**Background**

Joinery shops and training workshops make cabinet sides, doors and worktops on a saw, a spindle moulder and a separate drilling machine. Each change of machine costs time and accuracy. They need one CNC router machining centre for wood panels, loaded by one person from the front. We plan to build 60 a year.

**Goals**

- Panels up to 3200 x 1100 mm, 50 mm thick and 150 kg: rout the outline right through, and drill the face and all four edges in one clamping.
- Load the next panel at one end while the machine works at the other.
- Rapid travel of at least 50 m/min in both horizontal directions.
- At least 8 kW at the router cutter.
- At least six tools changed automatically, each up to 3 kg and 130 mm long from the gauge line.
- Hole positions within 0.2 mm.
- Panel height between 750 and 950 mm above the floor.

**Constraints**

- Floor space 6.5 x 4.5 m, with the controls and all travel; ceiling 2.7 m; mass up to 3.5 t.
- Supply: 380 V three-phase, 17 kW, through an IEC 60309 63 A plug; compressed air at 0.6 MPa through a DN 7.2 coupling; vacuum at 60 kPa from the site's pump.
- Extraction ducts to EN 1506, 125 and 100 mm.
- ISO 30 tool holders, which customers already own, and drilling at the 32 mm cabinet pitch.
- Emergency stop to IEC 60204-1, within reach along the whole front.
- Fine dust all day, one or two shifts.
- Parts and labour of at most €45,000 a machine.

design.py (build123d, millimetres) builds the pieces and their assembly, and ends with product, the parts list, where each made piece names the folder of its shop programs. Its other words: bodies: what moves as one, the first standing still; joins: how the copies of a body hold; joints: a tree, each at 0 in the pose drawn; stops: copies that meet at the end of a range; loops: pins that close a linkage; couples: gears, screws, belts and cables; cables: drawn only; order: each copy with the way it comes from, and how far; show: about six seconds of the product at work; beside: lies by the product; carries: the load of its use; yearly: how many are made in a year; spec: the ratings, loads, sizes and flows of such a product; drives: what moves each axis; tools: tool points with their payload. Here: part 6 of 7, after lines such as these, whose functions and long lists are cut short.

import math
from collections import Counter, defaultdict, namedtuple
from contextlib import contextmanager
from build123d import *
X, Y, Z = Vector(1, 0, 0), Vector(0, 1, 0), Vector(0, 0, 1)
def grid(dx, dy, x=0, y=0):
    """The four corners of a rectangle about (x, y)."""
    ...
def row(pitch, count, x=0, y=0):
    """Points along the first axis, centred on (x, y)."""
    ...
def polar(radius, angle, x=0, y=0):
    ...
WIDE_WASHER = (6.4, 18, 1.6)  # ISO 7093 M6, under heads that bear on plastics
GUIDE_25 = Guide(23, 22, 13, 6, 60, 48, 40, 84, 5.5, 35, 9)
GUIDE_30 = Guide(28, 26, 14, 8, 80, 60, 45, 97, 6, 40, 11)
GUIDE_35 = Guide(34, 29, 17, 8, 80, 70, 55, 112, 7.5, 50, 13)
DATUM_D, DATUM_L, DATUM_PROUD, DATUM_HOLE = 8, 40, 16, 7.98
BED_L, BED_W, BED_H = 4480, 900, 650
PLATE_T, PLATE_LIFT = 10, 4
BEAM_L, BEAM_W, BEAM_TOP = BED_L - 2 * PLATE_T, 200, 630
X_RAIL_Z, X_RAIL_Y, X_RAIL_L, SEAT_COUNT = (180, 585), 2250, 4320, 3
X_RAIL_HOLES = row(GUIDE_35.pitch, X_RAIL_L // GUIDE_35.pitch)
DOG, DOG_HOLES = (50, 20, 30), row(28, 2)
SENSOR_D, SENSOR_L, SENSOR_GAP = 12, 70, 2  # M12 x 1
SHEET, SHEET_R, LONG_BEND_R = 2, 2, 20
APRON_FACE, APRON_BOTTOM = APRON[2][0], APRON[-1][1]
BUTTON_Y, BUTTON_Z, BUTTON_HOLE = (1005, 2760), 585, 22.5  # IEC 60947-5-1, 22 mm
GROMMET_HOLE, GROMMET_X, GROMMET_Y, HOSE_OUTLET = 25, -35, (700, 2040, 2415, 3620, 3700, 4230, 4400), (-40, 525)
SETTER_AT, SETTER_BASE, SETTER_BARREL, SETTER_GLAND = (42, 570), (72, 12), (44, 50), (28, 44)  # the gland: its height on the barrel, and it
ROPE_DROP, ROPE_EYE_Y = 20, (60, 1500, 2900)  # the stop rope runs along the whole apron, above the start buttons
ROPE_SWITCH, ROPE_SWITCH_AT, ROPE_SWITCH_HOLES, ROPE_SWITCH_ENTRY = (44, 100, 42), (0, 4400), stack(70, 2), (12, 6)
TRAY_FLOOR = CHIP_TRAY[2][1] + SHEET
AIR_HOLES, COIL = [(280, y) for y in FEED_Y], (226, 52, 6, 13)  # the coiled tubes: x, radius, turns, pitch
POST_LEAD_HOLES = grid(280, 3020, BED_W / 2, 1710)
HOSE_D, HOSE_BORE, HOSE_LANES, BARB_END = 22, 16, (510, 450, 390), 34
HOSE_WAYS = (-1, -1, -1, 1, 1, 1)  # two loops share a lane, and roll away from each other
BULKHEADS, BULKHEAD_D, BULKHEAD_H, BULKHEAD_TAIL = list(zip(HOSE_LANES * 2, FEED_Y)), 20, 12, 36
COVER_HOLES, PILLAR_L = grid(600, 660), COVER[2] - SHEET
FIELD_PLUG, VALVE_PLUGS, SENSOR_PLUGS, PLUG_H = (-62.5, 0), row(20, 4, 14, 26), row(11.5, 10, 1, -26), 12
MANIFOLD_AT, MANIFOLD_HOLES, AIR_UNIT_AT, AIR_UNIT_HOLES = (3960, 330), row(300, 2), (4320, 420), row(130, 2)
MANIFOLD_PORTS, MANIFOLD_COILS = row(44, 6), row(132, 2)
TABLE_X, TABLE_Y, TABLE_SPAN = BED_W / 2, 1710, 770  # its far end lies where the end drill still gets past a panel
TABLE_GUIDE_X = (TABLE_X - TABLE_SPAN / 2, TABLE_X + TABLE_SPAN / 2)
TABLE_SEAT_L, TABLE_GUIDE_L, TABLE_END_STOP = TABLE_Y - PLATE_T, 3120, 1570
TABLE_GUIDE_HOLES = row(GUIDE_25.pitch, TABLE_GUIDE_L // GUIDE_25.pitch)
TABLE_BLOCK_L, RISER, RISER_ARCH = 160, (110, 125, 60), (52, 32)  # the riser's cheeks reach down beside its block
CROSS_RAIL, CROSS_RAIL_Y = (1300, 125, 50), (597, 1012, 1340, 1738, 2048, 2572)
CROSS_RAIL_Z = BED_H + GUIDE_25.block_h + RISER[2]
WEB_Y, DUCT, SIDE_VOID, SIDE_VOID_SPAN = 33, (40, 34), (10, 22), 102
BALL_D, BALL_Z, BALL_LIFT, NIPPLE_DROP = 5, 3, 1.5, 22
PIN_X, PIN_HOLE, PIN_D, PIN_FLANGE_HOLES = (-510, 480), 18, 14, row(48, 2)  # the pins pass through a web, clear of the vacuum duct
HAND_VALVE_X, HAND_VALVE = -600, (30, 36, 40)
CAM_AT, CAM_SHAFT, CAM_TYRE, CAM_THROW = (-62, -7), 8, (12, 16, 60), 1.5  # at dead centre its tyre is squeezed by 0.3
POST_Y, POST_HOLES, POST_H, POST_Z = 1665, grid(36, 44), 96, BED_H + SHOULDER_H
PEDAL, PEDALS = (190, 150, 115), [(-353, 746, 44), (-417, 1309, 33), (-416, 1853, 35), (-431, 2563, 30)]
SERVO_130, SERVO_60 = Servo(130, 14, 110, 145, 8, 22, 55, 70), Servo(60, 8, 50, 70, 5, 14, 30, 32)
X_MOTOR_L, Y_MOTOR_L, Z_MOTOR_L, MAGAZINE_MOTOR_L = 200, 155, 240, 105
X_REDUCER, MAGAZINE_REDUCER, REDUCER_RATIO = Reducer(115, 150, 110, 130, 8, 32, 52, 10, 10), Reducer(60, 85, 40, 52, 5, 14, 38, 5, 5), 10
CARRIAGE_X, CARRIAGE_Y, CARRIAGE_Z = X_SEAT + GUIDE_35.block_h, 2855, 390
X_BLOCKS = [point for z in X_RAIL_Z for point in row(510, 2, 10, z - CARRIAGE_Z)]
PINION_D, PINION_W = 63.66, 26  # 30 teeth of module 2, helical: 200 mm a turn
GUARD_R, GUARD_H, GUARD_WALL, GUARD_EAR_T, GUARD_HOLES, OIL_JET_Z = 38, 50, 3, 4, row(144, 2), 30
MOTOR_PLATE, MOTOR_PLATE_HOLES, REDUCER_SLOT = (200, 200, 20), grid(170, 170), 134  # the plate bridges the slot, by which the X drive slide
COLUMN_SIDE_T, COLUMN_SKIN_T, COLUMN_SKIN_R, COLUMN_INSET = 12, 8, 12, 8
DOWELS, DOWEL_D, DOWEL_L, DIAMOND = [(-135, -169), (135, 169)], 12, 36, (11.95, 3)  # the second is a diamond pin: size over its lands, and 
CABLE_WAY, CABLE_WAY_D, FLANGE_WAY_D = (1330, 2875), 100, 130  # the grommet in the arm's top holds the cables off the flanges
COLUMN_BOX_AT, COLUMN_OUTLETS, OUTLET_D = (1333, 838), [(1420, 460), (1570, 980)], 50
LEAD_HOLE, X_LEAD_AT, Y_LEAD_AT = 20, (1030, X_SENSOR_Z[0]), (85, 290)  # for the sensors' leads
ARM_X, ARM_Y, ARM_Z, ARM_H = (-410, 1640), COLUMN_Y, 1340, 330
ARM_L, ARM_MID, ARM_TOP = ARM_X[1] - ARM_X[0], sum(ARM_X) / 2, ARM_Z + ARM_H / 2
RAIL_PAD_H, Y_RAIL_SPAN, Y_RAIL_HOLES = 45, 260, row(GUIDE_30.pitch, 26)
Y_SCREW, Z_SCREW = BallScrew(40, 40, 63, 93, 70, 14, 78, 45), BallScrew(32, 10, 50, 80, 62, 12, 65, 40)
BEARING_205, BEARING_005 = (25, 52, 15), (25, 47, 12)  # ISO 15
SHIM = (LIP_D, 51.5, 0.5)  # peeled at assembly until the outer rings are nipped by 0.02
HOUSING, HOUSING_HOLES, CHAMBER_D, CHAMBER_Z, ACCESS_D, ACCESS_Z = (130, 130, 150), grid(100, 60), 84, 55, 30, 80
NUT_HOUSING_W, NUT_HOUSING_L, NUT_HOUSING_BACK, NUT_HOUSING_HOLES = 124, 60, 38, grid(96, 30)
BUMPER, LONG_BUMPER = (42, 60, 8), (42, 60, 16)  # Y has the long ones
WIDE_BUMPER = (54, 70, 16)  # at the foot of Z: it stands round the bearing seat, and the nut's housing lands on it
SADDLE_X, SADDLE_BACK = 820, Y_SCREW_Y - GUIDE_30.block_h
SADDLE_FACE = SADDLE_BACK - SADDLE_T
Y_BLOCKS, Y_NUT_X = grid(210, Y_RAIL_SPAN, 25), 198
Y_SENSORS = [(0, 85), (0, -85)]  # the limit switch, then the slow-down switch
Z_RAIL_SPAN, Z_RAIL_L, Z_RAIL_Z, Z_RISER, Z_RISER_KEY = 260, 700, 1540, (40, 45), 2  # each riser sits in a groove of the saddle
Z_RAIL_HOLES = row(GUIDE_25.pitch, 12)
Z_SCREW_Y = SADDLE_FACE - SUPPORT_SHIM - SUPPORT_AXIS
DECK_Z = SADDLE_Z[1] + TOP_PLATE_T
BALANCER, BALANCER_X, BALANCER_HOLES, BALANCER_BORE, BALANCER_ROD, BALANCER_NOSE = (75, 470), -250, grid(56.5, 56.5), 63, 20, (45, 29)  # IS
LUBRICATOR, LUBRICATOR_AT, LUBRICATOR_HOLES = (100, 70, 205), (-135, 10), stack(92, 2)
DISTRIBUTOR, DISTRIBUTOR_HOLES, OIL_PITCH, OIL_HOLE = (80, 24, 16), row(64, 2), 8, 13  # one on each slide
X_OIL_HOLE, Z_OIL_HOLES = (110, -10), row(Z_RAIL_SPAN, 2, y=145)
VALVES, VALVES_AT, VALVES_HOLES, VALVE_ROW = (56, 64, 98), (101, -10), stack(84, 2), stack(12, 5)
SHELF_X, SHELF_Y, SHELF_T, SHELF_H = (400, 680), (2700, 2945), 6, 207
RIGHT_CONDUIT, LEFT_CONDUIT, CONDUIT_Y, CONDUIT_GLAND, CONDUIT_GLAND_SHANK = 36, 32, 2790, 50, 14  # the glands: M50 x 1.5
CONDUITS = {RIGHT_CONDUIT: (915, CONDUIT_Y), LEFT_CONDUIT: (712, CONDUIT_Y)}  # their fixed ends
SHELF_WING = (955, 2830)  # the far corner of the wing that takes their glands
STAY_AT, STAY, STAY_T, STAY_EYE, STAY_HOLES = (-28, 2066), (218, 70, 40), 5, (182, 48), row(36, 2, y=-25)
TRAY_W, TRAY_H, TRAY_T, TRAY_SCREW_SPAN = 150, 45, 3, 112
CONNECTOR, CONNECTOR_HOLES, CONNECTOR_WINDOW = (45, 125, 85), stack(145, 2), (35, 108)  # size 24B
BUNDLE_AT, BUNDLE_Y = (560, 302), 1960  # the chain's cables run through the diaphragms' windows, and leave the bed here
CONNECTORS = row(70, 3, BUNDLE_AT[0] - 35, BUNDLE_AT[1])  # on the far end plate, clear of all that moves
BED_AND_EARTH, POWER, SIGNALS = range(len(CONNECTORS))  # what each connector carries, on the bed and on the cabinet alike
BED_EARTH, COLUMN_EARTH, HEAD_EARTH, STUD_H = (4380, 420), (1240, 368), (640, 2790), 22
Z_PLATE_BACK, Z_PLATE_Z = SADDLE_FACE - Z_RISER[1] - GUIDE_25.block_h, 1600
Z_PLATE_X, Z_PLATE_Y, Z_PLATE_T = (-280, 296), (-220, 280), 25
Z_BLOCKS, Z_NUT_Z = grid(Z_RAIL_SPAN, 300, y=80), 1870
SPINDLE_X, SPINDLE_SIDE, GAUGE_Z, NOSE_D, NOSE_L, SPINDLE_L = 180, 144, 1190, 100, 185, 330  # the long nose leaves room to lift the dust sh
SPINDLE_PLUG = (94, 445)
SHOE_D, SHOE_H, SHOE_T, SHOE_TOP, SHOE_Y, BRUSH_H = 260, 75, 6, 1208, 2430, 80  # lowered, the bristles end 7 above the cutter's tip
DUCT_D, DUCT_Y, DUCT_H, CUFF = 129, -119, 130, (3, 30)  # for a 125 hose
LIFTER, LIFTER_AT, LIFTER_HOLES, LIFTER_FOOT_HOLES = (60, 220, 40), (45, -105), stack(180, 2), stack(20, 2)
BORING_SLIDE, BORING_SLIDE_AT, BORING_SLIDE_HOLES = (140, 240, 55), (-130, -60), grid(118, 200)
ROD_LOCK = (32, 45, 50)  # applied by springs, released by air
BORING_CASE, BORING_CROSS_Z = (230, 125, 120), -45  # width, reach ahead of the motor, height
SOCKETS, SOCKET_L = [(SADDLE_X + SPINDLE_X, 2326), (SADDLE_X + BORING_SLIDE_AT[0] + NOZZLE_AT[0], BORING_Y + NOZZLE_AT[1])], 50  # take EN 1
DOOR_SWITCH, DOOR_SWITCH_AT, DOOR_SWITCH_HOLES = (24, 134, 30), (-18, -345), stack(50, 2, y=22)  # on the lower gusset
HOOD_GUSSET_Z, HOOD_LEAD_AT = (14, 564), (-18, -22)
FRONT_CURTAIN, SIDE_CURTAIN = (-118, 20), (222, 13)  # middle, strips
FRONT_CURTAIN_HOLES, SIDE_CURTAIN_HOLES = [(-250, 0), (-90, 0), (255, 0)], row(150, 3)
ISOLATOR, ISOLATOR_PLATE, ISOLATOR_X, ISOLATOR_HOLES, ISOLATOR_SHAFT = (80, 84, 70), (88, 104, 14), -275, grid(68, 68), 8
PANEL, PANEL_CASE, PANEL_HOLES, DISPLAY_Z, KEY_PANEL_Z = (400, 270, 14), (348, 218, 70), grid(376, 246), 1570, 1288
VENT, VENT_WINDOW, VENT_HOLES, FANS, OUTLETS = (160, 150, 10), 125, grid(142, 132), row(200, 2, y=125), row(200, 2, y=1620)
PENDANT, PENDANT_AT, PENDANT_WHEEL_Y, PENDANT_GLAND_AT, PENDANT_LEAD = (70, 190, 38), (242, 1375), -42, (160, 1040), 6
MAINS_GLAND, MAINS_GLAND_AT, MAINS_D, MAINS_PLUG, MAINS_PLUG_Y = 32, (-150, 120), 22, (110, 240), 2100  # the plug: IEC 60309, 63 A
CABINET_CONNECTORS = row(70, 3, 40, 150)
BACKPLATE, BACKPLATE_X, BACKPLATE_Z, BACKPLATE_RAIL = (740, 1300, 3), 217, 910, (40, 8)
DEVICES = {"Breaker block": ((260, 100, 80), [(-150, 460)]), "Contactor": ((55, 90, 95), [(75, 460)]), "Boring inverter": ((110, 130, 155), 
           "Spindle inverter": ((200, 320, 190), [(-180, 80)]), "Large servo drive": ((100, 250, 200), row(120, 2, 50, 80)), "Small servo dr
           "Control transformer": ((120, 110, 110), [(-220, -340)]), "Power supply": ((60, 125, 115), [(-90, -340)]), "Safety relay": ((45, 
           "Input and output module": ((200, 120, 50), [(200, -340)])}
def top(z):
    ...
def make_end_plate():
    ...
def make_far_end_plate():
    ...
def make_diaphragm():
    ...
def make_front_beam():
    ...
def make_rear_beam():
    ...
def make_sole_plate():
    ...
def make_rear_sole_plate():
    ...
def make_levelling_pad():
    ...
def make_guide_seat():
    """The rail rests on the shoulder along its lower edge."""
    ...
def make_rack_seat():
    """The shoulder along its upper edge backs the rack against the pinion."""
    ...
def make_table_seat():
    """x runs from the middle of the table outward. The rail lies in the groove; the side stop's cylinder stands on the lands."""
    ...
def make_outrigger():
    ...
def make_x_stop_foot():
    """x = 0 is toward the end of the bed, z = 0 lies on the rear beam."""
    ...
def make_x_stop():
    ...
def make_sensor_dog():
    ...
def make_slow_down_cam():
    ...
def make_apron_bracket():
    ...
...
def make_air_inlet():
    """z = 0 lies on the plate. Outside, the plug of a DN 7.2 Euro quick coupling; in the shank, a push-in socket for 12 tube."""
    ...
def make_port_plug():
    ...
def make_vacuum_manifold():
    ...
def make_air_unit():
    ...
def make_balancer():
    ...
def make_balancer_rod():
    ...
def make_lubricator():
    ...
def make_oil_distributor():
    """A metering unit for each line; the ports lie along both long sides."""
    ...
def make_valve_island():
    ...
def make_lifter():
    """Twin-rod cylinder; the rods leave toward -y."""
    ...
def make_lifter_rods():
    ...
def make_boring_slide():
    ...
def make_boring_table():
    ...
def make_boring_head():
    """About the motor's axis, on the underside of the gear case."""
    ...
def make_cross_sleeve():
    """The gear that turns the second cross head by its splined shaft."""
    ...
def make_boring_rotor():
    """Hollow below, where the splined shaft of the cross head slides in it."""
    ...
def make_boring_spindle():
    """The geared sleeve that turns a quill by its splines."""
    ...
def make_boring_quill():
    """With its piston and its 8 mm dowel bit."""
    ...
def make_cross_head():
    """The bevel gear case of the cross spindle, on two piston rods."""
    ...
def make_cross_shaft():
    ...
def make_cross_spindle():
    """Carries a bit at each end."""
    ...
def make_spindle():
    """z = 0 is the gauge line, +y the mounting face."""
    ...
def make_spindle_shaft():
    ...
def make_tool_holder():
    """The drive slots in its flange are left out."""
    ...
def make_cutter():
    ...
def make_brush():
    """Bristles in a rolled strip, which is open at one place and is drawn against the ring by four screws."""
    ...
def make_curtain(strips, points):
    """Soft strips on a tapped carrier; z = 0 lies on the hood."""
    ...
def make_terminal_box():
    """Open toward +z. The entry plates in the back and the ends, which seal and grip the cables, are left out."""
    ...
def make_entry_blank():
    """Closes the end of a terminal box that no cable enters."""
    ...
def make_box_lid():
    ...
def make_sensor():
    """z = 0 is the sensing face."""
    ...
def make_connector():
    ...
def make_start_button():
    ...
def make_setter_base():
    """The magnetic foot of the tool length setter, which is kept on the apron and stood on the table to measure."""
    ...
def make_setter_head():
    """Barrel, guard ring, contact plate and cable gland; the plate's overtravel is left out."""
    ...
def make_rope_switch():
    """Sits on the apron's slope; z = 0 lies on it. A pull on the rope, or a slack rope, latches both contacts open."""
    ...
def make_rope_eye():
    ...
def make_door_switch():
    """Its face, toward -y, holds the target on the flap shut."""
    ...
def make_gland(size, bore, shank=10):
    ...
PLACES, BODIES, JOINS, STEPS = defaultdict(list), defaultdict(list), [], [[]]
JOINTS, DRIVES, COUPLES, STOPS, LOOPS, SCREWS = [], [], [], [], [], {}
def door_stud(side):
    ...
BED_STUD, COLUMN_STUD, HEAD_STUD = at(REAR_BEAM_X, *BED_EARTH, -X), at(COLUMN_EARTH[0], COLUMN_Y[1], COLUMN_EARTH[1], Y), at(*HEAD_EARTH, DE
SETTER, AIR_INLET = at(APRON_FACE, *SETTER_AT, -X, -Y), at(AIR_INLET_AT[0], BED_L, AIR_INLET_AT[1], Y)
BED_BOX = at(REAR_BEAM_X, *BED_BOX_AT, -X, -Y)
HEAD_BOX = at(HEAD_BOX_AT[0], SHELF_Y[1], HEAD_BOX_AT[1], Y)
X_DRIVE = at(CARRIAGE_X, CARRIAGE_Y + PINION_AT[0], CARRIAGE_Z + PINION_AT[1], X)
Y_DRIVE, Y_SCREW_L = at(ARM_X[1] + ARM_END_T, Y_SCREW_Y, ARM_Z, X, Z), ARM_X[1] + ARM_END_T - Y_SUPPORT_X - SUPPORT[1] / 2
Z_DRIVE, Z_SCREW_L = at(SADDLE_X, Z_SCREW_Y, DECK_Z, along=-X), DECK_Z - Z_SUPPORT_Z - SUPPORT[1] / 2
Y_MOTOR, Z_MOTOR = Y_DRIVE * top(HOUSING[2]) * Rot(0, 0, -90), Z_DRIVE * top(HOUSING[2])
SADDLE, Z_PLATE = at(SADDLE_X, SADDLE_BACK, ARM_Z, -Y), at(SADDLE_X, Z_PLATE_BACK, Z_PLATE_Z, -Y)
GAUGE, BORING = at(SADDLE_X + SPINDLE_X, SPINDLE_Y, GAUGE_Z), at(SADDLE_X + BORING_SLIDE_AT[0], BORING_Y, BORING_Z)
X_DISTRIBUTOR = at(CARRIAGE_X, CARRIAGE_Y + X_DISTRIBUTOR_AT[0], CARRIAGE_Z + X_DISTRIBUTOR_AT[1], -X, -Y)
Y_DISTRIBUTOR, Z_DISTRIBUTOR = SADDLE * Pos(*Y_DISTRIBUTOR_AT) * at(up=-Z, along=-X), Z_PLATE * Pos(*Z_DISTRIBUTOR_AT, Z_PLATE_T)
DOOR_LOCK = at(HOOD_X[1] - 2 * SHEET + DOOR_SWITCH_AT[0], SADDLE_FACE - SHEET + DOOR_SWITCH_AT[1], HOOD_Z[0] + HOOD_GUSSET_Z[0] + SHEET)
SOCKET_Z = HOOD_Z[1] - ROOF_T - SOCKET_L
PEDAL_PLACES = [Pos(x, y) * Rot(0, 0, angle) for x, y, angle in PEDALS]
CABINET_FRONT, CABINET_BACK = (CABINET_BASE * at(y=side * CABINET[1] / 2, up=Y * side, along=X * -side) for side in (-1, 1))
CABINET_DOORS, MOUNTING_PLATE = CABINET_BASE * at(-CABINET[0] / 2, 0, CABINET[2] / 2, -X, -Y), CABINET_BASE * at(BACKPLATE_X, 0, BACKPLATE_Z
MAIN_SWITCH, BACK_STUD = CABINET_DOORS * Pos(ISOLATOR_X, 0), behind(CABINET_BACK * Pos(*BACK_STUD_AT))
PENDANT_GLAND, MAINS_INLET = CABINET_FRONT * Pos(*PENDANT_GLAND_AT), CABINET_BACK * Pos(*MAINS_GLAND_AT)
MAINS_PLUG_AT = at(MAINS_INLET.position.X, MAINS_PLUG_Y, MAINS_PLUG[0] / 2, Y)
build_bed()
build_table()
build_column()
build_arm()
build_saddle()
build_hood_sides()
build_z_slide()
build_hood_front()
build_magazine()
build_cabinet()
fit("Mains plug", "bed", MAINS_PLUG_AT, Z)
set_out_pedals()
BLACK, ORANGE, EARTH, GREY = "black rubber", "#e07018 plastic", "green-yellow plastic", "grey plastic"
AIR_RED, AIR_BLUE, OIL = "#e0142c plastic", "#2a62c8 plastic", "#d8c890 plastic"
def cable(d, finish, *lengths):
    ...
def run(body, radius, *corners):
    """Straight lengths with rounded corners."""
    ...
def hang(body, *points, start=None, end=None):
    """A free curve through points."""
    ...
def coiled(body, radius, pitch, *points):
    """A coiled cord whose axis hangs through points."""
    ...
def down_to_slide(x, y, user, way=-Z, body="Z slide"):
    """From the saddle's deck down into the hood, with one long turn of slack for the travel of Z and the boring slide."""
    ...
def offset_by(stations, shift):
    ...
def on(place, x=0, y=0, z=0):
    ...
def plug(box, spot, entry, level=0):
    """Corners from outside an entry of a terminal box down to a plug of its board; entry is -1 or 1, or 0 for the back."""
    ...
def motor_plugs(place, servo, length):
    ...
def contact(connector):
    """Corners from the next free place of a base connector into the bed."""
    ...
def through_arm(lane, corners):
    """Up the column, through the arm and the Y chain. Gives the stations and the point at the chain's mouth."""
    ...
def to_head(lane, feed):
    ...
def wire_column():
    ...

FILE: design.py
def wire_head():
    power, encoder = motor_plugs(Z_MOTOR, SERVO_130, Z_MOTOR_L)
    stations, mouth = to_head((21, -11), contact(POWER))
    cable(10, BLACK, stations, run("saddle", 40, mouth, (power.X, mouth.Y, mouth.Z), (power.X, mouth.Y, power.Z), power))
    stations, mouth = to_head((21, 11), contact(SIGNALS))
    cable(8, BLACK, stations, run("saddle", 24, mouth, (890, mouth.Y, mouth.Z), (885, 2790, 2200), (880, 2790, 2436), (828, 2770, 2436), (encoder.X, 2770, encoder.Z), encoder))

    stations, mouth = to_head((-21, -11), contact(BED_AND_EARTH))
    stud = on(HEAD_STUD, z=STUD_H)
    cable(6, EARTH, stations, run("saddle", 20, mouth, (stud.X, mouth.Y, mouth.Z), (stud.X, stud.Y, mouth.Z), stud))

    # The two conduits are gripped by glands in the shelf and end on the Z slide and the boring slide; the right one slides in the eye of its stay
    eye, socket = Vector(SADDLE_X + HOUSING[0] / 2 + STAY_EYE[0], Z_SCREW_Y + STAY_AT[0], STAY_AT[1]), on(GAUGE, SPINDLE_PLUG[0], 0, SPINDLE_PLUG[1])
    right, left = (run("saddle", 0, (*spot, DECK_Z + SHELF_T - CONDUIT_GLAND_SHANK), (*spot, DECK_Z + CONDUIT_GLAND)) for spot in CONDUITS.values())
    right += hang("Z slide", (*CONDUITS[RIGHT_CONDUIT], 2240), (988, 2690, 2368), (1060, 2596, 2240), eye + Z * 20, start=Z, end=-Z)
    right += hang("Z slide", eye - Z * 30, (1085, 2510, 1890), (socket.X, socket.Y, 1740), socket, start=-Z, end=-Z)
    motor = on(BORING, z=320)
    left += hang("Z slide", (*CONDUITS[LEFT_CONDUIT], 2260), (704, 2660, 2360), (686, 2520, 2250), (678, 2500, 2100), (676, 2500, 1870), (motor.X, 2420, 1690), start=Z, end=-Z) + [("boring slide", motor, -Z)]
    for d, conduit in zip(CONDUITS, (right, left)):
        cable(d, BLACK, conduit)
    for d, lane, connector, conduit, dx in ((14, (7, -11), POWER, right, -1), (8, (7, 11), SIGNALS, right, 10), (7, (14, 0), POWER, right, -12),
                                            (10, (-7, -11), POWER, left, -5), (8, (-14, 0), SIGNALS, left, 6)):
        stations, mouth = to_head(lane, contact(connector))
        x, y, z = conduit[0][1] + X * dx
        drop, low = x + math.copysign(85, SADDLE_X - x), z - 65
        cable(d, BLACK, stations, run("saddle", 56, mouth, (drop, mouth.Y, mouth.Z), (drop, mouth.Y, low), (x, y, low), (x, y, z))[:-1], offset_by(conduit, X * dx))

    stations, mouth = to_head((-7, 11), contact(SIGNALS))
    entry = plug(HEAD_BOX, FIELD_PLUG, 1)
    cable(10, GREY, stations, run("saddle", 30, mouth, (760, mouth.Y, mouth.Z), (760, entry[0].Y, entry[0].Z), *entry[1:]))
    island = Vector(SADDLE_X + VALVES_AT[0], Z_SCREW_Y + VALVES_AT[1], DECK_Z)
    filtered = Vector(BEAM_W + 62, AIR_UNIT_AT[0] - 3, AIR_UNIT_AT[1] - 15)
    stations, mouth = to_head((-21, 11), [filtered, (495, filtered.Y, filtered.Z), (495, filtered.Y, BUNDLE_AT[1] - 11)])
    inlet = island + Vector(0, VALVES[1] / 2, 40)
    cable(10, AIR_BLUE, stations, run("saddle", 35, mouth, (860, mouth.Y, mouth.Z), (860, 2770, inlet.Z), (inlet.X, 2700, inlet.Z), inlet))
    *coils, release = [island + Vector(VALVES[0] / 2 - 3, dy, VALVES[2] - 15) for _, dy in VALVE_ROW[::-1]]
    for k, (spot, end) in enumerate(zip([*VALVE_PLUGS, SENSOR_PLUGS[7]], [*coils, island + Vector(VALVES[0] / 2, 0, 50)])):  # the last is the pressure switch
        entry, x = plug(HEAD_BOX, spot, 1, k % 3), 971 + 6 * k
        cable(4, BLACK, run("saddle", 12, *entry[:0:-1], (x, entry[0].Y, entry[0].Z), (x, 2700, end.Z), (x, end.Y, end.Z), end))
    stations, mouth = to_head((14, -20), contact(SIGNALS))
    cable(6, BLACK, stations, run("saddle", 20, mouth, (1005, mouth.Y, mouth.Z), (1005, 2700, release.Z), (1005, release.Y, release.Z), release))
    stations, mouth = to_head((14, 20), contact(SIGNALS))
    lock, hole = on(DOOR_LOCK, 0, DOOR_SWITCH[1] / 2, DOOR_SWITCH[2] / 2), SADDLE_FACE - SHEET + HOOD_LEAD_AT[1]
    cable(6, BLACK, stations, run("saddle", 20, mouth, (1050, mouth.Y, mouth.Z), (1050, 2700, 1860), (lock.X, hole, 1860), (lock.X, hole, lock.Z), lock))
    entry, lid = plug(HEAD_BOX, SENSOR_PLUGS[-1], 1), Vector(SADDLE_X + LUBRICATOR_AT[0] + 12, Z_SCREW_Y + LUBRICATOR_AT[1] + 20, DECK_Z + LUBRICATOR[2])
    cable(6, BLACK, run("saddle", 20, *entry[:0:-1], (710, entry[0].Y, entry[0].Z), (690, 2800, 2330), (690, 2740, 2330), (lid.X, lid.Y, lid.Z + 50), lid))

    # Sensor leads: up the back of the saddle, and round the shelf into the box
    back = SADDLE_BACK + 25
    tails = [[(SADDLE_X + x, Z_PLATE_BACK + DOG[2] + SENSOR_GAP + SENSOR_L, ARM_Z + z), (SADDLE_X + x, back, ARM_Z + z)] for x, z in Z_SENSORS]
    for k, (x, z) in enumerate(Y_SENSORS):
        hole, front = Vector(SADDLE_X + Y_LEAD_AT[0] + 6 * k - 3, SADDLE_FACE - 20, ARM_Z + Y_LEAD_AT[1]), Vector(SADDLE_X + x, SADDLE_FACE - 20, ARM_Z + z)
        tails.append([(front.X, ARM_Y[0] - DOG[2] - SENSOR_GAP - SENSOR_L, front.Z), front, (hole.X, front.Y, front.Z + 40), hole, (hole.X, back, hole.Z)])
    for k, tail in enumerate(tails):
        entry, dx = plug(HEAD_BOX, SENSOR_PLUGS[k], 1, k % 3), 2 * k
        cable(4, BLACK, run("saddle", 15, *tail, (600, back, 1625 + dx))[:-1], hang("saddle", (560, back - 10, 1628 + dx), (462 + dx, 2685, 1668), (402 + dx, 2675, 1766), (382 + dx, 2675, 1889), (420 + dx, 2700, 1975)),
              run("saddle", 15, (480, 2750, 1975 + dx), (772, 2750, 1960 + dx), (772, entry[0].Y, 1960 + dx), (772, entry[0].Y, entry[0].Z), *entry[1:]))

    # The reed switches, each on an input of its own: boring slide up, boring slide down, dust shoe up
    face = Z_PLATE * top(Z_PLATE_T)
    slide_top, lifter_top = face * Pos(BORING_SLIDE_AT[0], BORING_SLIDE_AT[1] + BORING_SLIDE[1] / 2, 14), face * Pos(LIFTER_AT[0], LIFTER_AT[1] + LIFTER[1] / 2, 22)
    for k, reed in enumerate((on(slide_top, 26, 0, -7), on(slide_top, 40, 0, -7), on(lifter_top, -22))):
        entry, x = plug(HEAD_BOX, SENSOR_PLUGS[4 + k], 1, k), 742 + 4 * k
        cable(4, BLACK, run("saddle", 15, *entry[:0:-1], (x, entry[0].Y, entry[0].Z), (x, entry[0].Y, 1950), (x, 2520, 1950), (x, 2520, 1900)), down_to_slide(x + 4 * k, 2520, reed))

    # Air from the valve island: counterbalance; rod lock; both ways of the boring slide; the boring head's own valves; both ways of the dust shoe; tool release and taper blast
    ports = [island + Vector(x, -VALVES[1] / 2, z) for x, _ in row(11, 5) for z in (30, 48)]
    cylinder = Vector(SADDLE_X + BALANCER_X, Z_SCREW_Y - BALANCER[0] / 2, DECK_Z + 20)
    cable(6, GREY, run("saddle", 18, ports[0], (ports[0].X, 2535, ports[0].Z), (cylinder.X, 2535, cylinder.Z), cylinder))
    users = [(on(slide_top, 0, ROD_LOCK[1], 24),)] + [(on(slide_top, x, 0, 5),) for x in (26, 40)] + [(on(BORING, 80, 60, BORING_CASE[2]), -Z, "boring slide")] + [(on(lifter_top, x),) for x in (-8, 10)]
    users += [(on(GAUGE, -56, 0, NOSE_L + SPINDLE_L + z), X) for z in (12, 30)]
    for k, (port, user) in enumerate(zip(ports[1:], users)):
        y = 2514 + 10 * (k % 2)
        cable(6, GREY, run("saddle", 20, port, (port.X, y, port.Z), (port.X, y, 1925)), down_to_slide(780 + 12 * k, y, *user))

    # Extraction at 30 m/s: a concertina hose, which shortens to a quarter, takes 1300 m3/h from the router; the sliding duct takes 700 from the drills
    spigot = Vector(SADDLE_X + SPINDLE_X, SHOE_Y + DUCT_Y, SHOE_TOP + DUCT_H)
    cable(DUCT_D, "#55585c plastic", [("dust shoe", spigot, Z), ("saddle", Vector(spigot.X, spigot.Y, SOCKET_Z - 200), Z), ("saddle", Vector(*SOCKETS[0], SOCKET_Z), Z)])

def oil_lines():
    """From the lubricator to the distributor of each slide, and on to its four blocks and to its nut or pinion."""

    def port(place, k, side):
        return on(place, OIL_PITCH * k, side * DISTRIBUTOR[1] / 2, DISTRIBUTOR[2] / 2)

    def line(body, *corners):
        cable(4, OIL, run(body, 12, *corners))

    pump = Vector(SADDLE_X + LUBRICATOR_AT[0] + 22, Z_SCREW_Y + LUBRICATOR_AT[1], DECK_Z + 35)
    rear, front = pump + Y * (LUBRICATOR[1] / 2), pump - Y * (LUBRICATOR[1] / 2)

    inlet, lane = on(X_DISTRIBUTOR, -DISTRIBUTOR[0] / 2, 0, DISTRIBUTOR[2] / 2), (-14, 20)
    x, hole = inlet.X, CARRIAGE_Y + X_OIL_HOLE[0]
    stations, mouth = through_arm(lane, [(1100, hole, 320), (CABLE_WAY[0] + lane[0], CABLE_WAY[1] - lane[1], 320)])
    cable(4, OIL, run("column", 12, inlet, (x, hole, inlet.Z), (1010, hole, inlet.Z), (1050, hole, 320), (1080, hole, 320)), stations,
          run("saddle", 14, mouth, (rear.X - 50, mouth.Y, mouth.Z), (rear.X - 14, 2710, rear.Z), rear - X * 14))
    for y, z in X_BLOCKS:
        start = port(X_DISTRIBUTOR, -math.copysign(1, y), math.copysign(1, z))
        line("column", start, (x, start.Y, CARRIAGE_Z + z), (x, CARRIAGE_Y + y - math.copysign(GUIDE_35.block_l / 2, y), CARRIAGE_Z + z))
    start, jet = port(X_DISTRIBUTOR, 2, 1), on(X_DRIVE, GUARD_R - 2, 0, OIL_JET_Z - MOTOR_PLATE[2] - GUARD_H)
    line("column", start, (x, start.Y, jet.Z), (x, 2820, jet.Z), (jet.X, 2770, jet.Z), jet)

    inlet = port(Y_DISTRIBUTOR, 0, 1)
    line("saddle", rear, rear + Y * 40, (SADDLE_X, 2740, rear.Z), *[(SADDLE_X, SHELF_WING[1] + 15, z) for z in (rear.Z, 1900)], inlet + Z * 40, inlet)
    ends = [(SADDLE_X + x - math.copysign(GUIDE_30.block_l / 2, x), ARM_Z + z) for x, z in Y_BLOCKS] + [(SADDLE_X + Y_NUT_X - NUT_HOUSING_L, ARM_Z + 45)]
    for k, (x, z) in zip((1, 2, 0, -2, -1), ends):
        start, flat = port(Y_DISTRIBUTOR, k, -1), SADDLE_BACK + 2  # on the saddle's back, to pass over the end support
        line("saddle", start, start - Z * 15, (start.X, flat, start.Z - 45), (start.X, flat, z), (x, flat, z))

    inlet = port(Z_DISTRIBUTOR, -2, 1)
    cable(4, OIL, run("saddle", 14, front, (front.X, 2528, front.Z), (front.X, 2528, 1900)),
          run("Z slide", 14, (front.X, 2528, 1800), (front.X, 2528, 1720), (762, inlet.Y, 1720), (762, inlet.Y, 1835), (inlet.X, inlet.Y, 1835), inlet))
    behind, level = Z_PLATE_BACK + 9, Z_PLATE_Z + Z_OIL_HOLES[0][1]
    for k, (x, z) in zip((-1, -2, 1, 2), Z_BLOCKS):
        start, way = port(Z_DISTRIBUTOR, k, -1), math.copysign(1, Z_PLATE_Z + z - level)
        height = level + 2.5 * way
        line("Z slide", start, (start.X, start.Y, height), (SADDLE_X + x, start.Y, height), (SADDLE_X + x, behind, height), (SADDLE_X + x, behind, Z_PLATE_Z + z - way * GUIDE_25.block_l / 2))
    start, x, nut = port(Z_DISTRIBUTOR, 0, -1), SADDLE_X + Z_OIL_HOLES[1][0] - 4, Vector(SADDLE_X + NUT_HOUSING_W / 2, behind, Z_NUT_Z - 25)
    line("Z slide", start, (start.X, start.Y, level - 12), (x, start.Y, level), (x, behind, level), (nut.X + 22, behind, level), (nut.X + 22, behind, nut.Z), nut)


def wire_bed():
    *_, pedal_exit, button_exit, setter_exit, rope_exit = GROMMET_Y
    below, unit, manifold = APRON_BOTTOM - 35, Vector(BEAM_W + 40, *AIR_UNIT_AT), Vector(BEAM_W + 35, *MANIFOLD_AT)

    def socket(dx, dz):
        return Vector(CONNECTORS[BED_AND_EARTH][0] + dx, BED_L, CONNECTORS[BED_AND_EARTH][1] + dz)

    start, entry = socket(0, 40), plug(BED_BOX, FIELD_PLUG, -1)
    cable(10, GREY, run("bed", 30, start, (start.X, 4130, start.Z), (start.X, 4130, entry[0].Z), (entry[0].X, 4130, entry[0].Z), *entry[1:]))
    start, stud = socket(8, 20), on(BED_STUD, z=STUD_H)
    cable(6, EARTH, run("bed", 20, start, (start.X, stud.Y, start.Z), (start.X, stud.Y, stud.Z), stud))
    start, inlet = on(AIR_INLET), unit + Y * 53
    cable(12, AIR_BLUE, run("bed", 40, start, (start.X, inlet.Y + 45, start.Z), (inlet.X, inlet.Y + 45, inlet.Z), inlet))

    # The stop rope, and the lead of its switch
    cable(3, "#d4142c plastic", run("bed", 0, on(ROPE_FACE, 0, ROPE_EYE_Y[0], -ROPE_DROP - 5), on(ROPE_FACE, 0, ROPE_SWITCH_AT[1] - ROPE_SWITCH[1] / 2, -ROPE_DROP)))
    start = socket(0, -35)
    entry, bend = (on(ROPE_FACE, *ROPE_SWITCH_AT, z) for z in (ROPE_SWITCH_ENTRY[1], 64))
    cable(6, BLACK, run("bed", 20, start, (start.X, rope_exit, start.Z), (start.X, rope_exit, below), (bend.X, rope_exit, below), bend, entry))

    # The vacuum switches and the pressure switch report by a cable of their own
    start, switch, far = socket(-8, 20), unit + Vector(22, 42, -15), manifold + Vector(0, 135, 18)
    cable(6, BLACK, run("bed", 20, start, (start.X, switch.Y, start.Z), (start.X, switch.Y, switch.Z), switch))
    cable(4, BLACK, run("bed", 12, far, far + Y * 30, (320, far.Y + 30, far.Z), (320, unit.Y + 28, far.Z), (320, unit.Y + 28, switch.Z), unit + Vector(22, 28, -15)))
    coils = [Vector(BEAM_W + 30, MANIFOLD_AT[0] + y, MANIFOLD_AT[1] + 95) for y, _ in MANIFOLD_COILS]
    for k, spot in enumerate(VALVE_PLUGS):
        entry, y = plug(BED_BOX, spot, -1, k % 3), 4105 + 6 * k
        pilot = unit + Vector(22, 20 * k - 22, 15)
        rest = [(300, y, entry[0].Z), (coils[k].X, coils[k].Y, entry[0].Z), coils[k]] if k < 2 else [(330 + 6 * k, y, 470), (330 + 6 * k, pilot.Y, pilot.Z), pilot]
        cable(4, BLACK, run("bed", 12, *entry[:0:-1], (entry[0].X, y, entry[0].Z), *rest))

    def along_apron(k, way_out, spot, z):
        """Behind the apron toward its far end, under the front beam and up to a plug of the bed's board."""
        entry, (x, y) = plug(BED_BOX, spot, 1, k % 2), polar(5, 90 * k + 45, GROMMET_X, way_out)
        return [(x, y, z), (x, y, below - 8 * k), (305 + 8 * k, y, below - 8 * k), (305 + 8 * k, y, entry[0].Z), (entry[0].X, y, entry[0].Z), *entry[1:]]

    floor = [[(-150, 868, 40), (-60, 790, 60)], [(-190, 1370, 50), (-155, 1210, 30), (-150, 1050, 8), (-110, 880, 30), (-50, 770, 60)], [(-150, 2000, 20), (-55, 2030, 55)], [(-170, 2640, 35), (-70, 2520, 70)]]
    for k, (place, points, y) in enumerate(zip(PEDAL_PLACES, floor, (GROMMET_Y[0] - 4, GROMMET_Y[0] + 4, *GROMMET_Y[1:3]))):
        z = 350 - 10 * k
        cable(7, BLACK, hang("bed", on(place, PEDAL[0], 0, 30), *points, (GROMMET_X, y, below), start=Plane(place).x_dir, end=Z),
              run("bed", 21, (GROMMET_X, y, APRON_BOTTOM), (GROMMET_X, y, z), *along_apron(k, pedal_exit, SENSOR_PLUGS[k], z)))
    for k, y in enumerate(BUTTON_Y):
        z = 380 - 10 * k
        cable(4, BLACK, run("bed", 12, (APRON_FACE + 40, y, BUTTON_Z), (GROMMET_X, y, BUTTON_Z), (GROMMET_X, y, z), *along_apron(k, button_exit, SENSOR_PLUGS[4 + k], z)))

    def air_to(hole, lane):
        """From the air unit along the inside of the bed, and up through the chip tray."""
        x, z = unit.X - 8 + 9 * (lane % 3), unit.Z - 18 + 9 * (lane // 3)
        return run("bed", 24, (x, unit.Y - 53, z), (x, unit.Y - 85, z), (x + 42, unit.Y - 135, z), (x + 42, hole[1], z), (*hole, 530), (*hole, TRAY_FLOOR + 15))

    for k, (y, hole, (port, _), (x, fixed), way) in enumerate(zip(CROSS_RAIL_Y, AIR_HOLES, MANIFOLD_PORTS, BULKHEADS, HOSE_WAYS)):
        body, start, lane = f"cross rail {k + 1}", Vector(BEAM_W + 80, MANIFOLD_AT[0] + port, MANIFOLD_AT[1]), 360 + 25 * k
        cable(HOSE_D, GREY, run("bed", 66, start, (lane, start.Y, start.Z), (lane, fixed + 200, start.Z)), [("bed", Vector(x, fixed, TRAY_FLOOR - BULKHEAD_TAIL), Z)])

        # Above the tray a wire-wound hose lies in a U, which rolls along the floor over the cross rail's whole travel
        low, high = TRAY_FLOOR + BULKHEAD_H, CROSS_RAIL_Z - NIPPLE_DROP
        reach = max(abs(y + end - fixed) for joint in JOINTS if joint["name"] == body for end in joint["range"])
        turn, radius = (y + fixed) / 2 + way * (reach / 2 + BARB_END + 10), (high - low) / 2
        cable(HOSE_D, BLACK, run("bed", 0, (x, fixed + way * BARB_END, low), (x, turn, low)), [("bed", Vector(x, turn + way * radius, low + radius), Z)],
              run(body, 0, (x, turn, high), (x, y + way * BARB_END, high)))

        # A twin coiled tube of 2 m, drawn as one, brings the hand valve steady air for the clamps and switched air for the pins
        middle, r, turns, pitch = COIL
        coil = [(body, Vector(*polar(r, 90 * n, middle, y), 642 + pitch * n / 4), Vector(*polar(1, 90 * n + 90), pitch / (2 * math.pi * r)).normalized()) for n in range(2 if y < fixed else 0, 4 * turns + 2)]
        toward = math.copysign(1, y - fixed)
        if abs(y - fixed) > 300:
            coil = run("bed", 0, (hole[0] - 18 - 10 * (k % 3), fixed + toward * 70, 622), (hole[0] - 18 - 10 * (k % 3), y - toward * 200, 622)) + coil
        valve, line = Vector(TABLE_X + HAND_VALVE_X, y, CROSS_RAIL_Z - 22), CROSS_RAIL[1] / 2 + 10
        front, rear = (Vector(TABLE_X + x, y - WEB_Y, valve.Z) for x in PIN_X)
        side, clamps = Y * (HAND_VALVE[1] / 2), [Vector(x, y - line, BED_H + 24) for x in TABLE_GUIDE_X]
        cable(8, AIR_RED, air_to(hole, k), coil, run(body, 24, (140, y + line, valve.Z), valve + Y * line, valve + side))
        cable(6, AIR_RED, hang(body, valve + X * (HAND_VALVE[0] / 2), front - X * 17, start=X, end=X))
        over_loops = lambda y, z: [(290, y, z), (350, y, CROSS_RAIL_Z - 4), (550, y, CROSS_RAIL_Z - 4), (610, y, z)]
        cable(6, AIR_RED, run(body, 18, valve - side, valve - Y * line, *over_loops(y - line, valve.Z), (rear.X, y - line, rear.Z), rear - Y * 17))
        low, skin = valve - Z * 10, X * (GUIDE_25.block_w / 2 - 1)
        cable(4, AIR_RED, run(body, 12, low - side, low - Y * line, (-10, y - line, low.Z), (10, y - line, clamps[0].Z), clamps[0] - skin))
        cable(4, AIR_RED, run(body, 12, clamps[0] + skin, *over_loops(y - line + 5, clamps[0].Z), clamps[1] - skin))

    # Each cylinder of the side stops has a tube for each way, and a reed switch that reports it down
    for k, ((x, y), hole) in enumerate(zip(grid(TABLE_SPAN, 2 * POST_Y, TABLE_X, TABLE_Y), POST_LEAD_HOLES)):
        inward, entry = math.copysign(1, TABLE_X - x), plug(BED_BOX, SENSOR_PLUGS[6 + k], 1, k % 3)
        *tubes, lead = [polar(4.5, 120 * n, *hole) for n in range(3)]
        to_post = lambda spot, z: hang("bed", (spot[0] - 40 * inward, (spot[1] + y) / 2, 675), (x + 70 * inward, y, POST_Z + z), (x + 18 * inward, y, POST_Z + z), end=X * -inward)
        for n, (spot, z) in enumerate(zip(tubes, (22, 72))):
            cable(6, "#e0508c plastic", air_to(spot, 6 + 2 * k + n), to_post(spot, z))
        lane = (420 + 6 * k, entry[0].Z)
        cable(4, BLACK, run("bed", 12, *entry[:0:-1], (entry[0].X, 3735, lane[1]), (lane[0], 3735, lane[1]), (lane[0], lead[1], lane[1]), (*lead, 530), (*lead, TRAY_FLOOR + 15)), to_post(lead, 40))

    # The tool length setter's coiled lead, which goes on to the input and output module
    (x, z), gland, end = HOSE_OUTLET, on(SETTER, 0, -SETTER_GLAND[1], SETTER_GLAND[0]), socket(8, -20)
    loop = [gland - Z * 14, (-128, 36, 400), (-108, -24, 328), (-48, -40, 362), (-20, -40, 464)]
    cable(3, BLACK, [("bed", gland, -Z)], coiled("bed", 9, 6, *loop), hang("bed", (-26, -36, 495), (x, -10, z), end=Y),
          run("bed", 20, (x, 20, z), (x, 120, z), (-60, 300, 290), (-60, setter_exit - 120, 290), (GROMMET_X, setter_exit, 290), (GROMMET_X, setter_exit, below - 10),
              (end.X - 50, setter_exit, below - 10), (end.X - 50, setter_exit, end.Z), (end.X, BED_L - 50, end.Z), end))


def wire_cabinet():
    door, trunk, lanes = "far cabinet door", 16 - BACKPLATE[0] / 2, iter(range(100))

    def terminal(name, k=0, end=1, shift=0):
        """Corners from the top (1) or bottom (-1) terminals of a device to the gap between the rows."""
        (_, height, _), spots = DEVICES[name]
        (x, y), tallest = spots[k], max(size[1] for size, places in DEVICES.values() if places[0][1] == spots[k][1])
        return [on(MOUNTING_PLATE, x + shift, y + end * reach, 24) for reach in (height / 2, tallest / 2 + 70)]

    def loom(start, end):
        """Between two lists of corners, by the loom along the plate's rear edge."""
        y = on(MOUNTING_PLATE, trunk + 8 * (next(lanes) % 8)).Y
        turns = [Vector(point.X, y, point.Z) for point in (start[-1], end[-1])]
        return [*start, *(turns if (turns[0] - turns[1]).length > 90 else []), *end[::-1]]

    def wire(d, finish, start, end):
        cable(d, finish, run("bed", 3 * d, *loom(start, end)))

    def socket(k, dz):
        return [on(CABINET_BACK, CABINET_CONNECTORS[k][0], CABINET_CONNECTORS[k][1] + dz)]

    def inside(face, x, y, z):
        """From a fitting in the front to the plane of the loom."""
        corner = on(face, x, y, -z - 40)
        return [on(face, x, y, -z), corner, Vector(on(MOUNTING_PLATE, z=24).X, corner.Y, corner.Z)]

    # Mains: by the main switch to the breakers, with a loop at the door's hinge; the earth goes to the carcass, and on to the doors
    plug_end, inlet, (low, high) = MAINS_PLUG_AT.position, MAINS_INLET.position, (on(MAIN_SWITCH, 0, way * ISOLATOR[1] / 2, -50) for way in (-1, 1))
    feed, lead = terminal("Breaker block", shift=-100), hang("bed", plug_end, inlet + Y * 60, start=-Y, end=-Y)
    cable(MAINS_D, BLACK, lead, run("bed", 66, inlet, inlet - Y * 130, inlet + Vector(0, -130, 140), (low.X + 60, inlet.Y - 130, inlet.Z + 140), (low.X + 60, inlet.Y - 130, 420)),
          run(door, 0, low - Z * 80, low))
    cable(16, BLACK, run(door, 0, high, high + Z * 80), run("bed", 48, (high.X + 60, feed[1].Y, 1300), (high.X + 60, feed[1].Y, feed[1].Z), *feed[::-1]))
    earth = on(BACK_STUD, z=STUD_H)
    cable(6, EARTH, lead, hang("bed", inlet - Y * 20, (inlet + earth) / 2 - Y * 110, earth, start=-Y, end=Y))
    cable(6, EARTH, hang("bed", earth, earth + Vector(50, -70, -60), *socket(BED_AND_EARTH, 45), start=-Y, end=Y))
    for side, body in ((-1, door), (1, "near cabinet door")):
        stud = on(door_stud(side), z=STUD_H)
        cable(6, EARTH, hang("bed", earth, earth + Vector(30, -30, -120), (earth.X + 30, stud.Y + 30, 110), start=-Y, end=-Y), hang(body, stud + Vector(50, -20, -80), stud, start=Z, end=-X))

    # Power: the main breaker feeds the contactor, and that a branch breaker for each drive; with each drive, its supply cable and its motor cable
    drives = [("Spindle inverter", 0, 14, 14), *[(name, k, 10, 12) for name in ("Large servo drive", "Small servo drive") for k in (0, 1)], ("Boring inverter", 0, 10, 10)]
    for end in (1, -1):
        wire(16, BLACK, terminal("Breaker block", end=end, shift=110), terminal("Contactor", end=end))
    wire(4, GREY, terminal("Contactor", 0, -1, 18), terminal("Safety relay"))
    for k, (name, n, supply, motor) in enumerate(drives):
        wire(supply, BLACK, terminal("Breaker block", shift=25 * k - 50), terminal(name, n))
        wire(motor, ORANGE, terminal(name, n, -1, -20), socket(POWER, 18 * k - 40))
        if name != "Boring inverter":
            wire(8, GREY, terminal(name, n, -1), socket(SIGNALS, 20 * k - 40))
        wire(6, GREY, terminal(name, n, -1, 14), terminal("Input and output module", shift=-20 - 14 * k))
        wire(4, GREY, terminal(name, n, -1, 26), terminal("Safety relay", shift=-12))
    wire(4, GREY, terminal("Spindle inverter", 0, -1, 38), terminal("Safety relay", 1, shift=-12))
    for k in (0, 1):
        wire(4, GREY, terminal("Safety relay", k, -1, -14), terminal("Input and output module", end=-1, shift=20 * k - 55))
    for k, name in enumerate(("Control transformer", "Power supply")):
        wire(7, BLACK, terminal("Breaker block", end=-1, shift=40 * k), terminal(name))
    for k, end in enumerate([inside(CABINET_FRONT, x + 54, y + 54, 38) for x, y in FANS] + [socket(POWER, -50)]):
        wire(6, BLACK, terminal("Control transformer", end=-1, shift=20 * k), end)

    # 24 V and signals
    display, keys = (inside(CABINET_FRONT, 120, z + 40, PANEL_CASE[2]) for z in (DISPLAY_Z, KEY_PANEL_Z - 80))
    for end in (terminal("Safety relay", 0, -1), terminal("Safety relay", 1, -1), terminal("Input and output module", end=-1, shift=-80), display):
        wire(6, GREY, terminal("Power supply", end=-1), end)
    for k, end in enumerate((display, keys)):
        wire(8, GREY, terminal("Input and output module", shift=50 + 20 * k), [point - Z * 14 for point in end])
    wire(6, BLACK, terminal("Safety relay", shift=12), [point + Z * 14 for point in keys])
    for k, connector in enumerate((BED_AND_EARTH, SIGNALS, SIGNALS)):  # the field boards of bed, column and head
        wire(10, GREY, terminal("Input and output module", end=-1, shift=30 * k), socket(connector, 30 - 20 * k))
    for k, (d, connector, dz) in enumerate(((6, BED_AND_EARTH, 10), (3, BED_AND_EARTH, -10), (8, SIGNALS, 30))):  # vacuum and pressure switches, tool length setter, boring valves
        wire(d, BLACK, terminal("Input and output module", end=-1, shift=30 * k + 15), socket(connector, dz))
    for k, shift, connector, dz in ((0, 14, BED_AND_EARTH, -50), (0, 7, SIGNALS, -30), (1, 14, SIGNALS, -50)):  # rope switch, flap switch, tool release valve
        wire(6, BLACK, terminal("Safety relay", k, -1, shift), socket(connector, dz))

    # The pendant's lead hangs in a coiled loop
    (x, z), (gland_x, gland_z) = PENDANT_AT, PENDANT_GLAND_AT
    loop = [on(CABINET_FRONT, *point) for point in ((x + 4, gland_z, 30), (x - 6, 800, 34), (x - 2, 650, 40), (x - 30, 606, 46), (x - 58, 650, 52), (x - 56, 800, 56), (gland_x + 4, gland_z - 60, 56))]
    cable(PENDANT_LEAD, BLACK, run("bed", 0, on(CABINET_FRONT, x, z - PENDANT[1] / 2 - 30, PENDANT[2] / 2), loop[0] + Z * 20), coiled("bed", 10, 9, *loop),
          run("bed", 18, on(PENDANT_GLAND, 0, -35, 50), on(PENDANT_GLAND, z=50), on(PENDANT_GLAND, z=-45), on(CABINET_FRONT, gland_x, KEY_PANEL_Z - PANEL_CASE[1] / 2, -45)))

    # Three conduits lie on the floor, outside the column's way, and go round to the far end of the bed
    for k, ((u, v), (x, z)) in enumerate(zip(CABINET_CONNECTORS, CONNECTORS)):
        start, end, d = on(CABINET_BACK, u, v, CONNECTOR[2]), Vector(x, BED_L + CONNECTOR[2], z), 42
        y = end.Y + 900 - 70 * k
        cable(d, BLACK, run("bed", 130, start, start + Y * 80, (start.X, start.Y + 350, d / 2), (start.X, y, d / 2), (x, y, d / 2), (x, end.Y + 500, d / 2), end + Y * 100, end))


wire_column()
wire_head()
oil_lines()
wire_bed()
wire_cabinet()


def placed(piece, name):
    return [place * piece for place in PLACES[name]]


if __name__ == "__main__":
    assembly = Compound(children=[
        *placed(make_rear_beam(), "Rear beam"),  # Rear beam
        *placed(make_diaphragm(), "Diaphragm"),  # Diaphragm
        *placed(make_front_beam(), "Front beam"),  # Front beam
        *placed(make_end_plate(), "End plate"),  # End plate
        *placed(make_far_end_plate(), "Far end plate"),  # Far end plate
        *placed(make_sole_plate(), "Sole plate"),  # Sole plate
        *placed(make_rear_sole_plate(), "Rear sole plate"),  # Rear sole plate
        *placed(make_outrigger(), "Outrigger"),  # Outrigger
        *placed(make_guide_seat(), "Guide seat"),  # Guide seat
        *placed(make_rack_seat(), "Rack seat"),  # Rack seat
        *placed(make_table_seat(), "Table seat"),  # Table seat
        *placed(make_apron_bracket(), "Apron bracket"),  # Apron bracket
        *placed(make_levelling_pad(), "Levelling pad"),  # Levelling pad
        *placed(make_nut(24, 36, 12), "Levelling nut"),  # Levelling nut
        *placed(make_levelling_screw(), "Levelling screw"),  # Levelling screw
        *placed(make_x_stop_foot(), "X stop foot"),  # X stop foot
        *placed(make_x_stop(), "X stop"),  # X stop
        *placed(make_sensor_dog(), "Sensor dog"),  # Sensor dog
        *placed(make_slow_down_cam(), "Slow-down cam"),  # Slow-down cam
        *placed(make_block(GUIDE_35), "X block"),  # X block
        *placed(make_rail(GUIDE_35, X_RAIL_L, X_RAIL_HOLES), "X rail"),  # X rail
        *placed(make_rack(), "X rack"),  # X rack
        *placed(make_buffer(), "Buffer"),  # Buffer
        *placed(make_vacuum_manifold(), "Vacuum manifold"),  # Vacuum manifold
        *placed(make_air_unit(), "Air unit"),  # Air unit
        *placed(make_terminal_box(), "Terminal box"),  # Terminal box
        *placed(make_field_board(), "Field board"),  # Field board
        *placed(make_box_lid(), "Box lid"),  # Box lid
        *placed(make_entry_blank(), "Entry blank"),  # Entry blank
        *placed(make_earth_stud(), "Earth stud"),  # Earth stud
        *placed(make_chip_tray(), "Chip tray"),  # Chip tray
        *placed(make_bulkhead_elbow(), "Bulkhead elbow"),  # Bulkhead elbow
        *placed(make_air_inlet(), "Air inlet"),  # Air inlet
        *placed(make_nut(BULKHEAD_D, 24, 6), "Bulkhead nut"),  # Bulkhead nut
        *placed(make_spacer(), "Spacer"),  # Spacer
        *placed(make_bed_cover(), "Bed cover"),  # Bed cover
        *placed(make_cover_end(), "Cover end"),  # Cover end
        *placed(make_pillar(PILLAR_L), "Cover pillar"),  # Cover pillar
        *placed(make_apron(), "Apron"),  # Apron
        *placed(make_near_apron_cap(), "Near apron cap"),  # Near apron cap
        *placed(make_far_apron_cap(), "Far apron cap"),  # Far apron cap
        *placed(make_grommet(GROMMET_HOLE, 18, SHEET), "Grommet"),  # Grommet
        *placed(make_start_button(), "Start button"),  # Start button
        *placed(make_nut(22, 28, 6), "Button nut"),  # Button nut
        *placed(make_setter_base(), "Setter base"),  # Setter base
        *placed(make_setter_head(), "Setter head"),  # Setter head
        *placed(make_rope_eye(), "Rope eye"),  # Rope eye
        *placed(make_rope_switch(), "Rope switch"),  # Rope switch
        *placed(make_block(GUIDE_25, TABLE_BLOCK_L), "Table block"),  # Table block
        *placed(make_rail(GUIDE_25, TABLE_GUIDE_L, TABLE_GUIDE_HOLES), "Table rail"),  # Table rail
        *placed(make_rail_riser(), "Rail riser"),  # Rail riser
        *placed(make_cross_rail(), "Cross rail"),  # Cross rail
        *placed(make_touch_valve(), "Touch valve"),  # Touch valve
        *placed(make_valve_ball(), "Valve ball"),  # Valve ball
        *placed(make_hose_nipple(), "Hose nipple"),  # Hose nipple
        *placed(make_port_plug(), "Port plug"),  # Port plug
        *placed(make_rail_handle(), "Rail handle"),  # Rail handle
        *placed(make_duct_o_ring(), "Duct O-ring"),  # Duct O-ring
        *placed(make_ring(*WIDE_WASHER), "Wide washer M6"),  # Wide washer M6
        *placed(make_rail_cap(), "Rail cap"),  # Rail cap
        *placed(make_hand_valve(), "Hand valve"),  # Hand valve
        *placed(make_pin_cylinder(), "Pin cylinder"),  # Pin cylinder
        *placed(make_stop_pin(), "Stop pin"),  # Stop pin
        *placed(make_pod(), "Vacuum pod"),  # Vacuum pod
        *placed(make_pod_pad(), "Pod pad"),  # Pod pad
        *placed(make_pod_lever(), "Pod lever"),  # Pod lever
        *placed(make_ring(*CAM_TYRE), "Pod cam tyre"),  # Pod cam tyre
        *placed(make_post_cylinder(), "Post cylinder"),  # Post cylinder
        *placed(make_post_rod(), "Post rod"),  # Post rod
        *placed(make_side_stop_bar(), "Side stop bar"),  # Side stop bar
        *placed(make_stop_bar_cap(), "Stop bar cap"),  # Stop bar cap
        *placed(make_carriage_plate(), "Carriage plate"),  # Carriage plate
        *placed(make_near_column_side(), "Near column side"),  # Near column side
        *placed(make_column_back(), "Column back"),  # Column back
        *placed(make_column_front(), "Column front"),  # Column front
        *placed(make_far_column_side(), "Far column side"),  # Far column side
        *placed(make_column_flange(), "Column flange"),  # Column flange
        *placed(make_carriage_gusset(), "Carriage gusset"),  # Carriage gusset
        *placed(make_dowel(DOWEL_D, DOWEL_L), "Dowel"),  # Dowel
        *placed(make_diamond_pin(), "Diamond pin"),  # Diamond pin
        *placed(make_dowel(DATUM_D, DATUM_L), "Datum pin"),  # Datum pin
        *placed(make_oil_distributor(), "Oil distributor"),  # Oil distributor
        *placed(make_sensor(), "Proximity switch"),  # Proximity switch
        *placed(make_nut(SENSOR_D, 17, 4), "Sensor nut"),  # Sensor nut
        *placed(make_motor_plate(), "Motor plate"),  # Motor plate
        *placed(make_reducer(X_REDUCER, SERVO_130), "X reducer"),  # X reducer
        *placed(make_reducer_output(X_REDUCER, PINION_W), "X reducer output"),  # X reducer output
        *placed(make_reducer_input(X_REDUCER, SERVO_130), "X reducer input"),  # X reducer input
        *placed(make_x_pinion(), "X pinion"),  # X pinion
        *placed(make_ring(10.5, 40, 3), "Shaft end washer M10"),  # Shaft end washer M10
        *placed(make_pinion_guard(), "Pinion guard"),  # Pinion guard
        *placed(make_ring(10.5, 20, 2), "Washer M10"),  # Washer M10
        *placed(make_servo(SERVO_130, X_MOTOR_L), "X motor"),  # X motor
        *placed(make_servo_rotor(SERVO_130, X_MOTOR_L), "X motor rotor"),  # X motor rotor
        *placed(make_grommet(OUTLET_D, 42, COLUMN_SIDE_T), "Outlet grommet"),  # Outlet grommet
        *placed(make_edge_guard(), "Edge guard"),  # Edge guard
        *placed(make_hatch_cover(), "Hatch cover"),  # Hatch cover
        *placed(make_x_chain_tray(), "X chain tray"),  # X chain tray
        *placed(make_clinch_nut(6), "Clinch nut M6"),  # Clinch nut M6

        *placed(make_connector(), "Base connector"),  # Base connector
        *placed(make_x_chain_bracket(), "X chain bracket"),  # X chain bracket
        *placed(make_chain_fixed_end(), "Chain fixed end"),  # Chain fixed end
        *placed(make_chain_link(), "Chain link"),  # Chain link
        *placed(make_chain_moving_end(), "Chain moving end"),  # Chain moving end
        *placed(make_arm_face(), "Arm face"),  # Arm face
        *placed(make_arm_bottom(), "Arm bottom"),  # Arm bottom
        *placed(make_arm_top(), "Arm top"),  # Arm top
        *placed(make_arm_rib(), "Arm rib"),  # Arm rib
        *placed(make_arm_back(), "Arm back"),  # Arm back
        *placed(make_rail_pad(), "Rail pad"),  # Rail pad
        *placed(make_arm_nose(), "Arm nose"),  # Arm nose
        *placed(make_arm_end(), "Arm end"),  # Arm end
        *placed(make_arm_flange(), "Arm flange"),  # Arm flange
        *placed(make_block(GUIDE_30), "Y block"),  # Y block
        *placed(make_rail(GUIDE_30, ARM_L, Y_RAIL_HOLES), "Y rail"),  # Y rail
        *placed(make_ring(*LONG_BUMPER), "Long ring bumper"),  # Long ring bumper
        *placed(make_ball_screw(Y_SCREW, Y_SCREW_L), "Y ball screw"),  # Y ball screw
        *placed(make_ball_nut(Y_SCREW), "Y ball nut"),  # Y ball nut
        *placed(make_y_nut_housing(), "Y nut housing"),  # Y nut housing
        *placed(make_ring(*BUMPER), "Ring bumper"),  # Ring bumper
        *placed(make_ring(*WIDE_BUMPER), "Wide ring bumper"),  # Wide ring bumper
        *placed(make_inner_ring(BEARING_205), "Support bearing inner ring"),  # Support bearing inner ring
        *placed(make_outer_ring(BEARING_205), "Support bearing outer ring"),  # Support bearing outer ring
        *placed(make_end_support(), "End support"),  # End support
        *placed(make_support_shim(), "Support shim"),  # Support shim
        *placed(make_inner_ring(BEARING_205), "Thrust bearing inner ring"),  # Thrust bearing inner ring
        *placed(make_outer_ring(BEARING_205), "Thrust bearing outer ring"),  # Thrust bearing outer ring
        *placed(make_lock_nut(), "Lock nut"),  # Lock nut
        *placed(make_ring(*SHIM), "Bearing shim"),  # Bearing shim
        *placed(make_drive_housing(), "Drive housing"),  # Drive housing
        *placed(make_servo(SERVO_130, Y_MOTOR_L), "Y motor"),  # Y motor
        *placed(make_servo_rotor(SERVO_130, Y_MOTOR_L), "Y motor rotor"),  # Y motor rotor
        *placed(make_coupling(), "Coupling"),  # Coupling
        *placed(make_y_chain_tray(), "Y chain tray"),  # Y chain tray
        *placed(make_grommet(CABLE_WAY_D, 90, PLATE_T + TRAY_T), "Arm grommet"),  # Arm grommet
        *placed(make_saddle_plate(), "Saddle plate"),  # Saddle plate
        *placed(make_z_rail_riser(), "Z rail riser"),  # Z rail riser
        *placed(make_block(GUIDE_25), "Z block"),  # Z block
        *placed(make_rail(GUIDE_25, Z_RAIL_L, Z_RAIL_HOLES), "Z rail"),  # Z rail
        *placed(make_top_plate(), "Top plate"),  # Top plate
        *placed(make_ball_screw(Z_SCREW, Z_SCREW_L), "Z ball screw"),  # Z ball screw
        *placed(make_ball_nut(Z_SCREW), "Z ball nut"),  # Z ball nut
        *placed(make_z_nut_housing(), "Z nut housing"),  # Z nut housing
        *placed(make_balancer(), "Counterbalance cylinder"),  # Counterbalance cylinder
        *placed(make_balancer_rod(), "Counterbalance rod"),  # Counterbalance rod
        *placed(make_rod_lug(), "Rod lug"),  # Rod lug
        *placed(make_servo(SERVO_130, Z_MOTOR_L), "Z motor"),  # Z motor
        *placed(make_servo_rotor(SERVO_130, Z_MOTOR_L), "Z motor rotor"),  # Z motor rotor
        *placed(make_lubricator(), "Lubricator"),  # Lubricator
        *placed(make_valve_island(), "Valve island"),  # Valve island
        *placed(make_gland(CONDUIT_GLAND, RIGHT_CONDUIT, CONDUIT_GLAND_SHANK), "Conduit gland 36"),  # Conduit gland 36
        *placed(make_gland(CONDUIT_GLAND, LEFT_CONDUIT, CONDUIT_GLAND_SHANK), "Conduit gland 32"),  # Conduit gland 32
        *placed(make_nut(CONDUIT_GLAND, 55, 6), "Conduit gland nut"),  # Conduit gland nut
        *placed(make_conduit_stay(), "Conduit stay"),  # Conduit stay
        *placed(make_grommet(STAY_EYE[1], 40, STAY_T), "Conduit grommet"),  # Conduit grommet
        *placed(make_head_shelf(), "Head shelf"),  # Head shelf
        *placed(make_y_chain_bracket(), "Y chain bracket"),  # Y chain bracket
        *placed(make_left_hood_side(), "Left hood side"),  # Left hood side
        *placed(make_clinch_nut(4), "Clinch nut M4"),  # Clinch nut M4
        *placed(make_side_pane(), "Side pane"),  # Side pane
        *placed(make_ring(4.3, 9, 0.8), "Washer M4"),  # Washer M4
        *placed(make_lock_nut_m4(), "Lock nut M4"),  # Lock nut M4
        *placed(make_curtain(SIDE_CURTAIN[1], SIDE_CURTAIN_HOLES), "Side curtain"),  # Side curtain
        *placed(make_right_hood_side(), "Right hood side"),  # Right hood side
        *placed(make_hood_gusset(), "Hood gusset"),  # Hood gusset
        *placed(make_hood_bracket(), "Hood bracket"),  # Hood bracket
        *placed(make_door_switch(), "Door switch"),  # Door switch
        *placed(make_z_plate(), "Z plate"),  # Z plate
        *placed(make_spindle_plate(), "Spindle plate"),  # Spindle plate
        *placed(make_spindle(), "Spindle"),  # Spindle
        *placed(make_spindle_shaft(), "Spindle shaft"),  # Spindle shaft
        *placed(make_lifter(), "Shoe cylinder"),  # Shoe cylinder
        *placed(make_lifter_rods(), "Shoe cylinder rods"),  # Shoe cylinder rods
        *placed(make_dust_shoe_lid(), "Dust shoe lid"),  # Dust shoe lid
        *placed(make_dust_shoe_ring(), "Dust shoe ring"),  # Dust shoe ring
        *placed(make_duct_spigot(), "Duct spigot"),  # Duct spigot
        *placed(make_hose_cuff(DUCT_D), "Hose cuff 129"),  # Hose cuff 129
        *placed(make_brush(), "Brush ring"),  # Brush ring
        *placed(make_tool_holder(), "Tool holder"),  # Tool holder
        *placed(make_cutter(), "Router cutter"),  # Router cutter
        *placed(make_boring_slide(), "Boring slide"),  # Boring slide
        *placed(make_boring_table(), "Boring slide table"),  # Boring slide table
        *placed(make_boring_head(), "Boring head"),  # Boring head
        *placed(make_boring_rotor(), "Boring rotor"),  # Boring rotor
        *placed(make_boring_spindle(), "Boring spindle"),  # Boring spindle
        *placed(make_boring_quill(), "Boring quill"),  # Boring quill
        *placed(make_cross_head(), "Cross head"),  # Cross head
        *placed(make_cross_sleeve(), "Cross sleeve"),  # Cross sleeve
        *placed(make_cross_shaft(), "Cross shaft"),  # Cross shaft
        *placed(make_cross_spindle(), "Cross spindle"),  # Cross spindle
        *placed(make_drill_nozzle(), "Drill nozzle"),  # Drill nozzle
        *placed(make_sliding_duct(), "Sliding duct"),  # Sliding duct
        *placed(make_hood_roof(), "Hood roof"),  # Hood roof
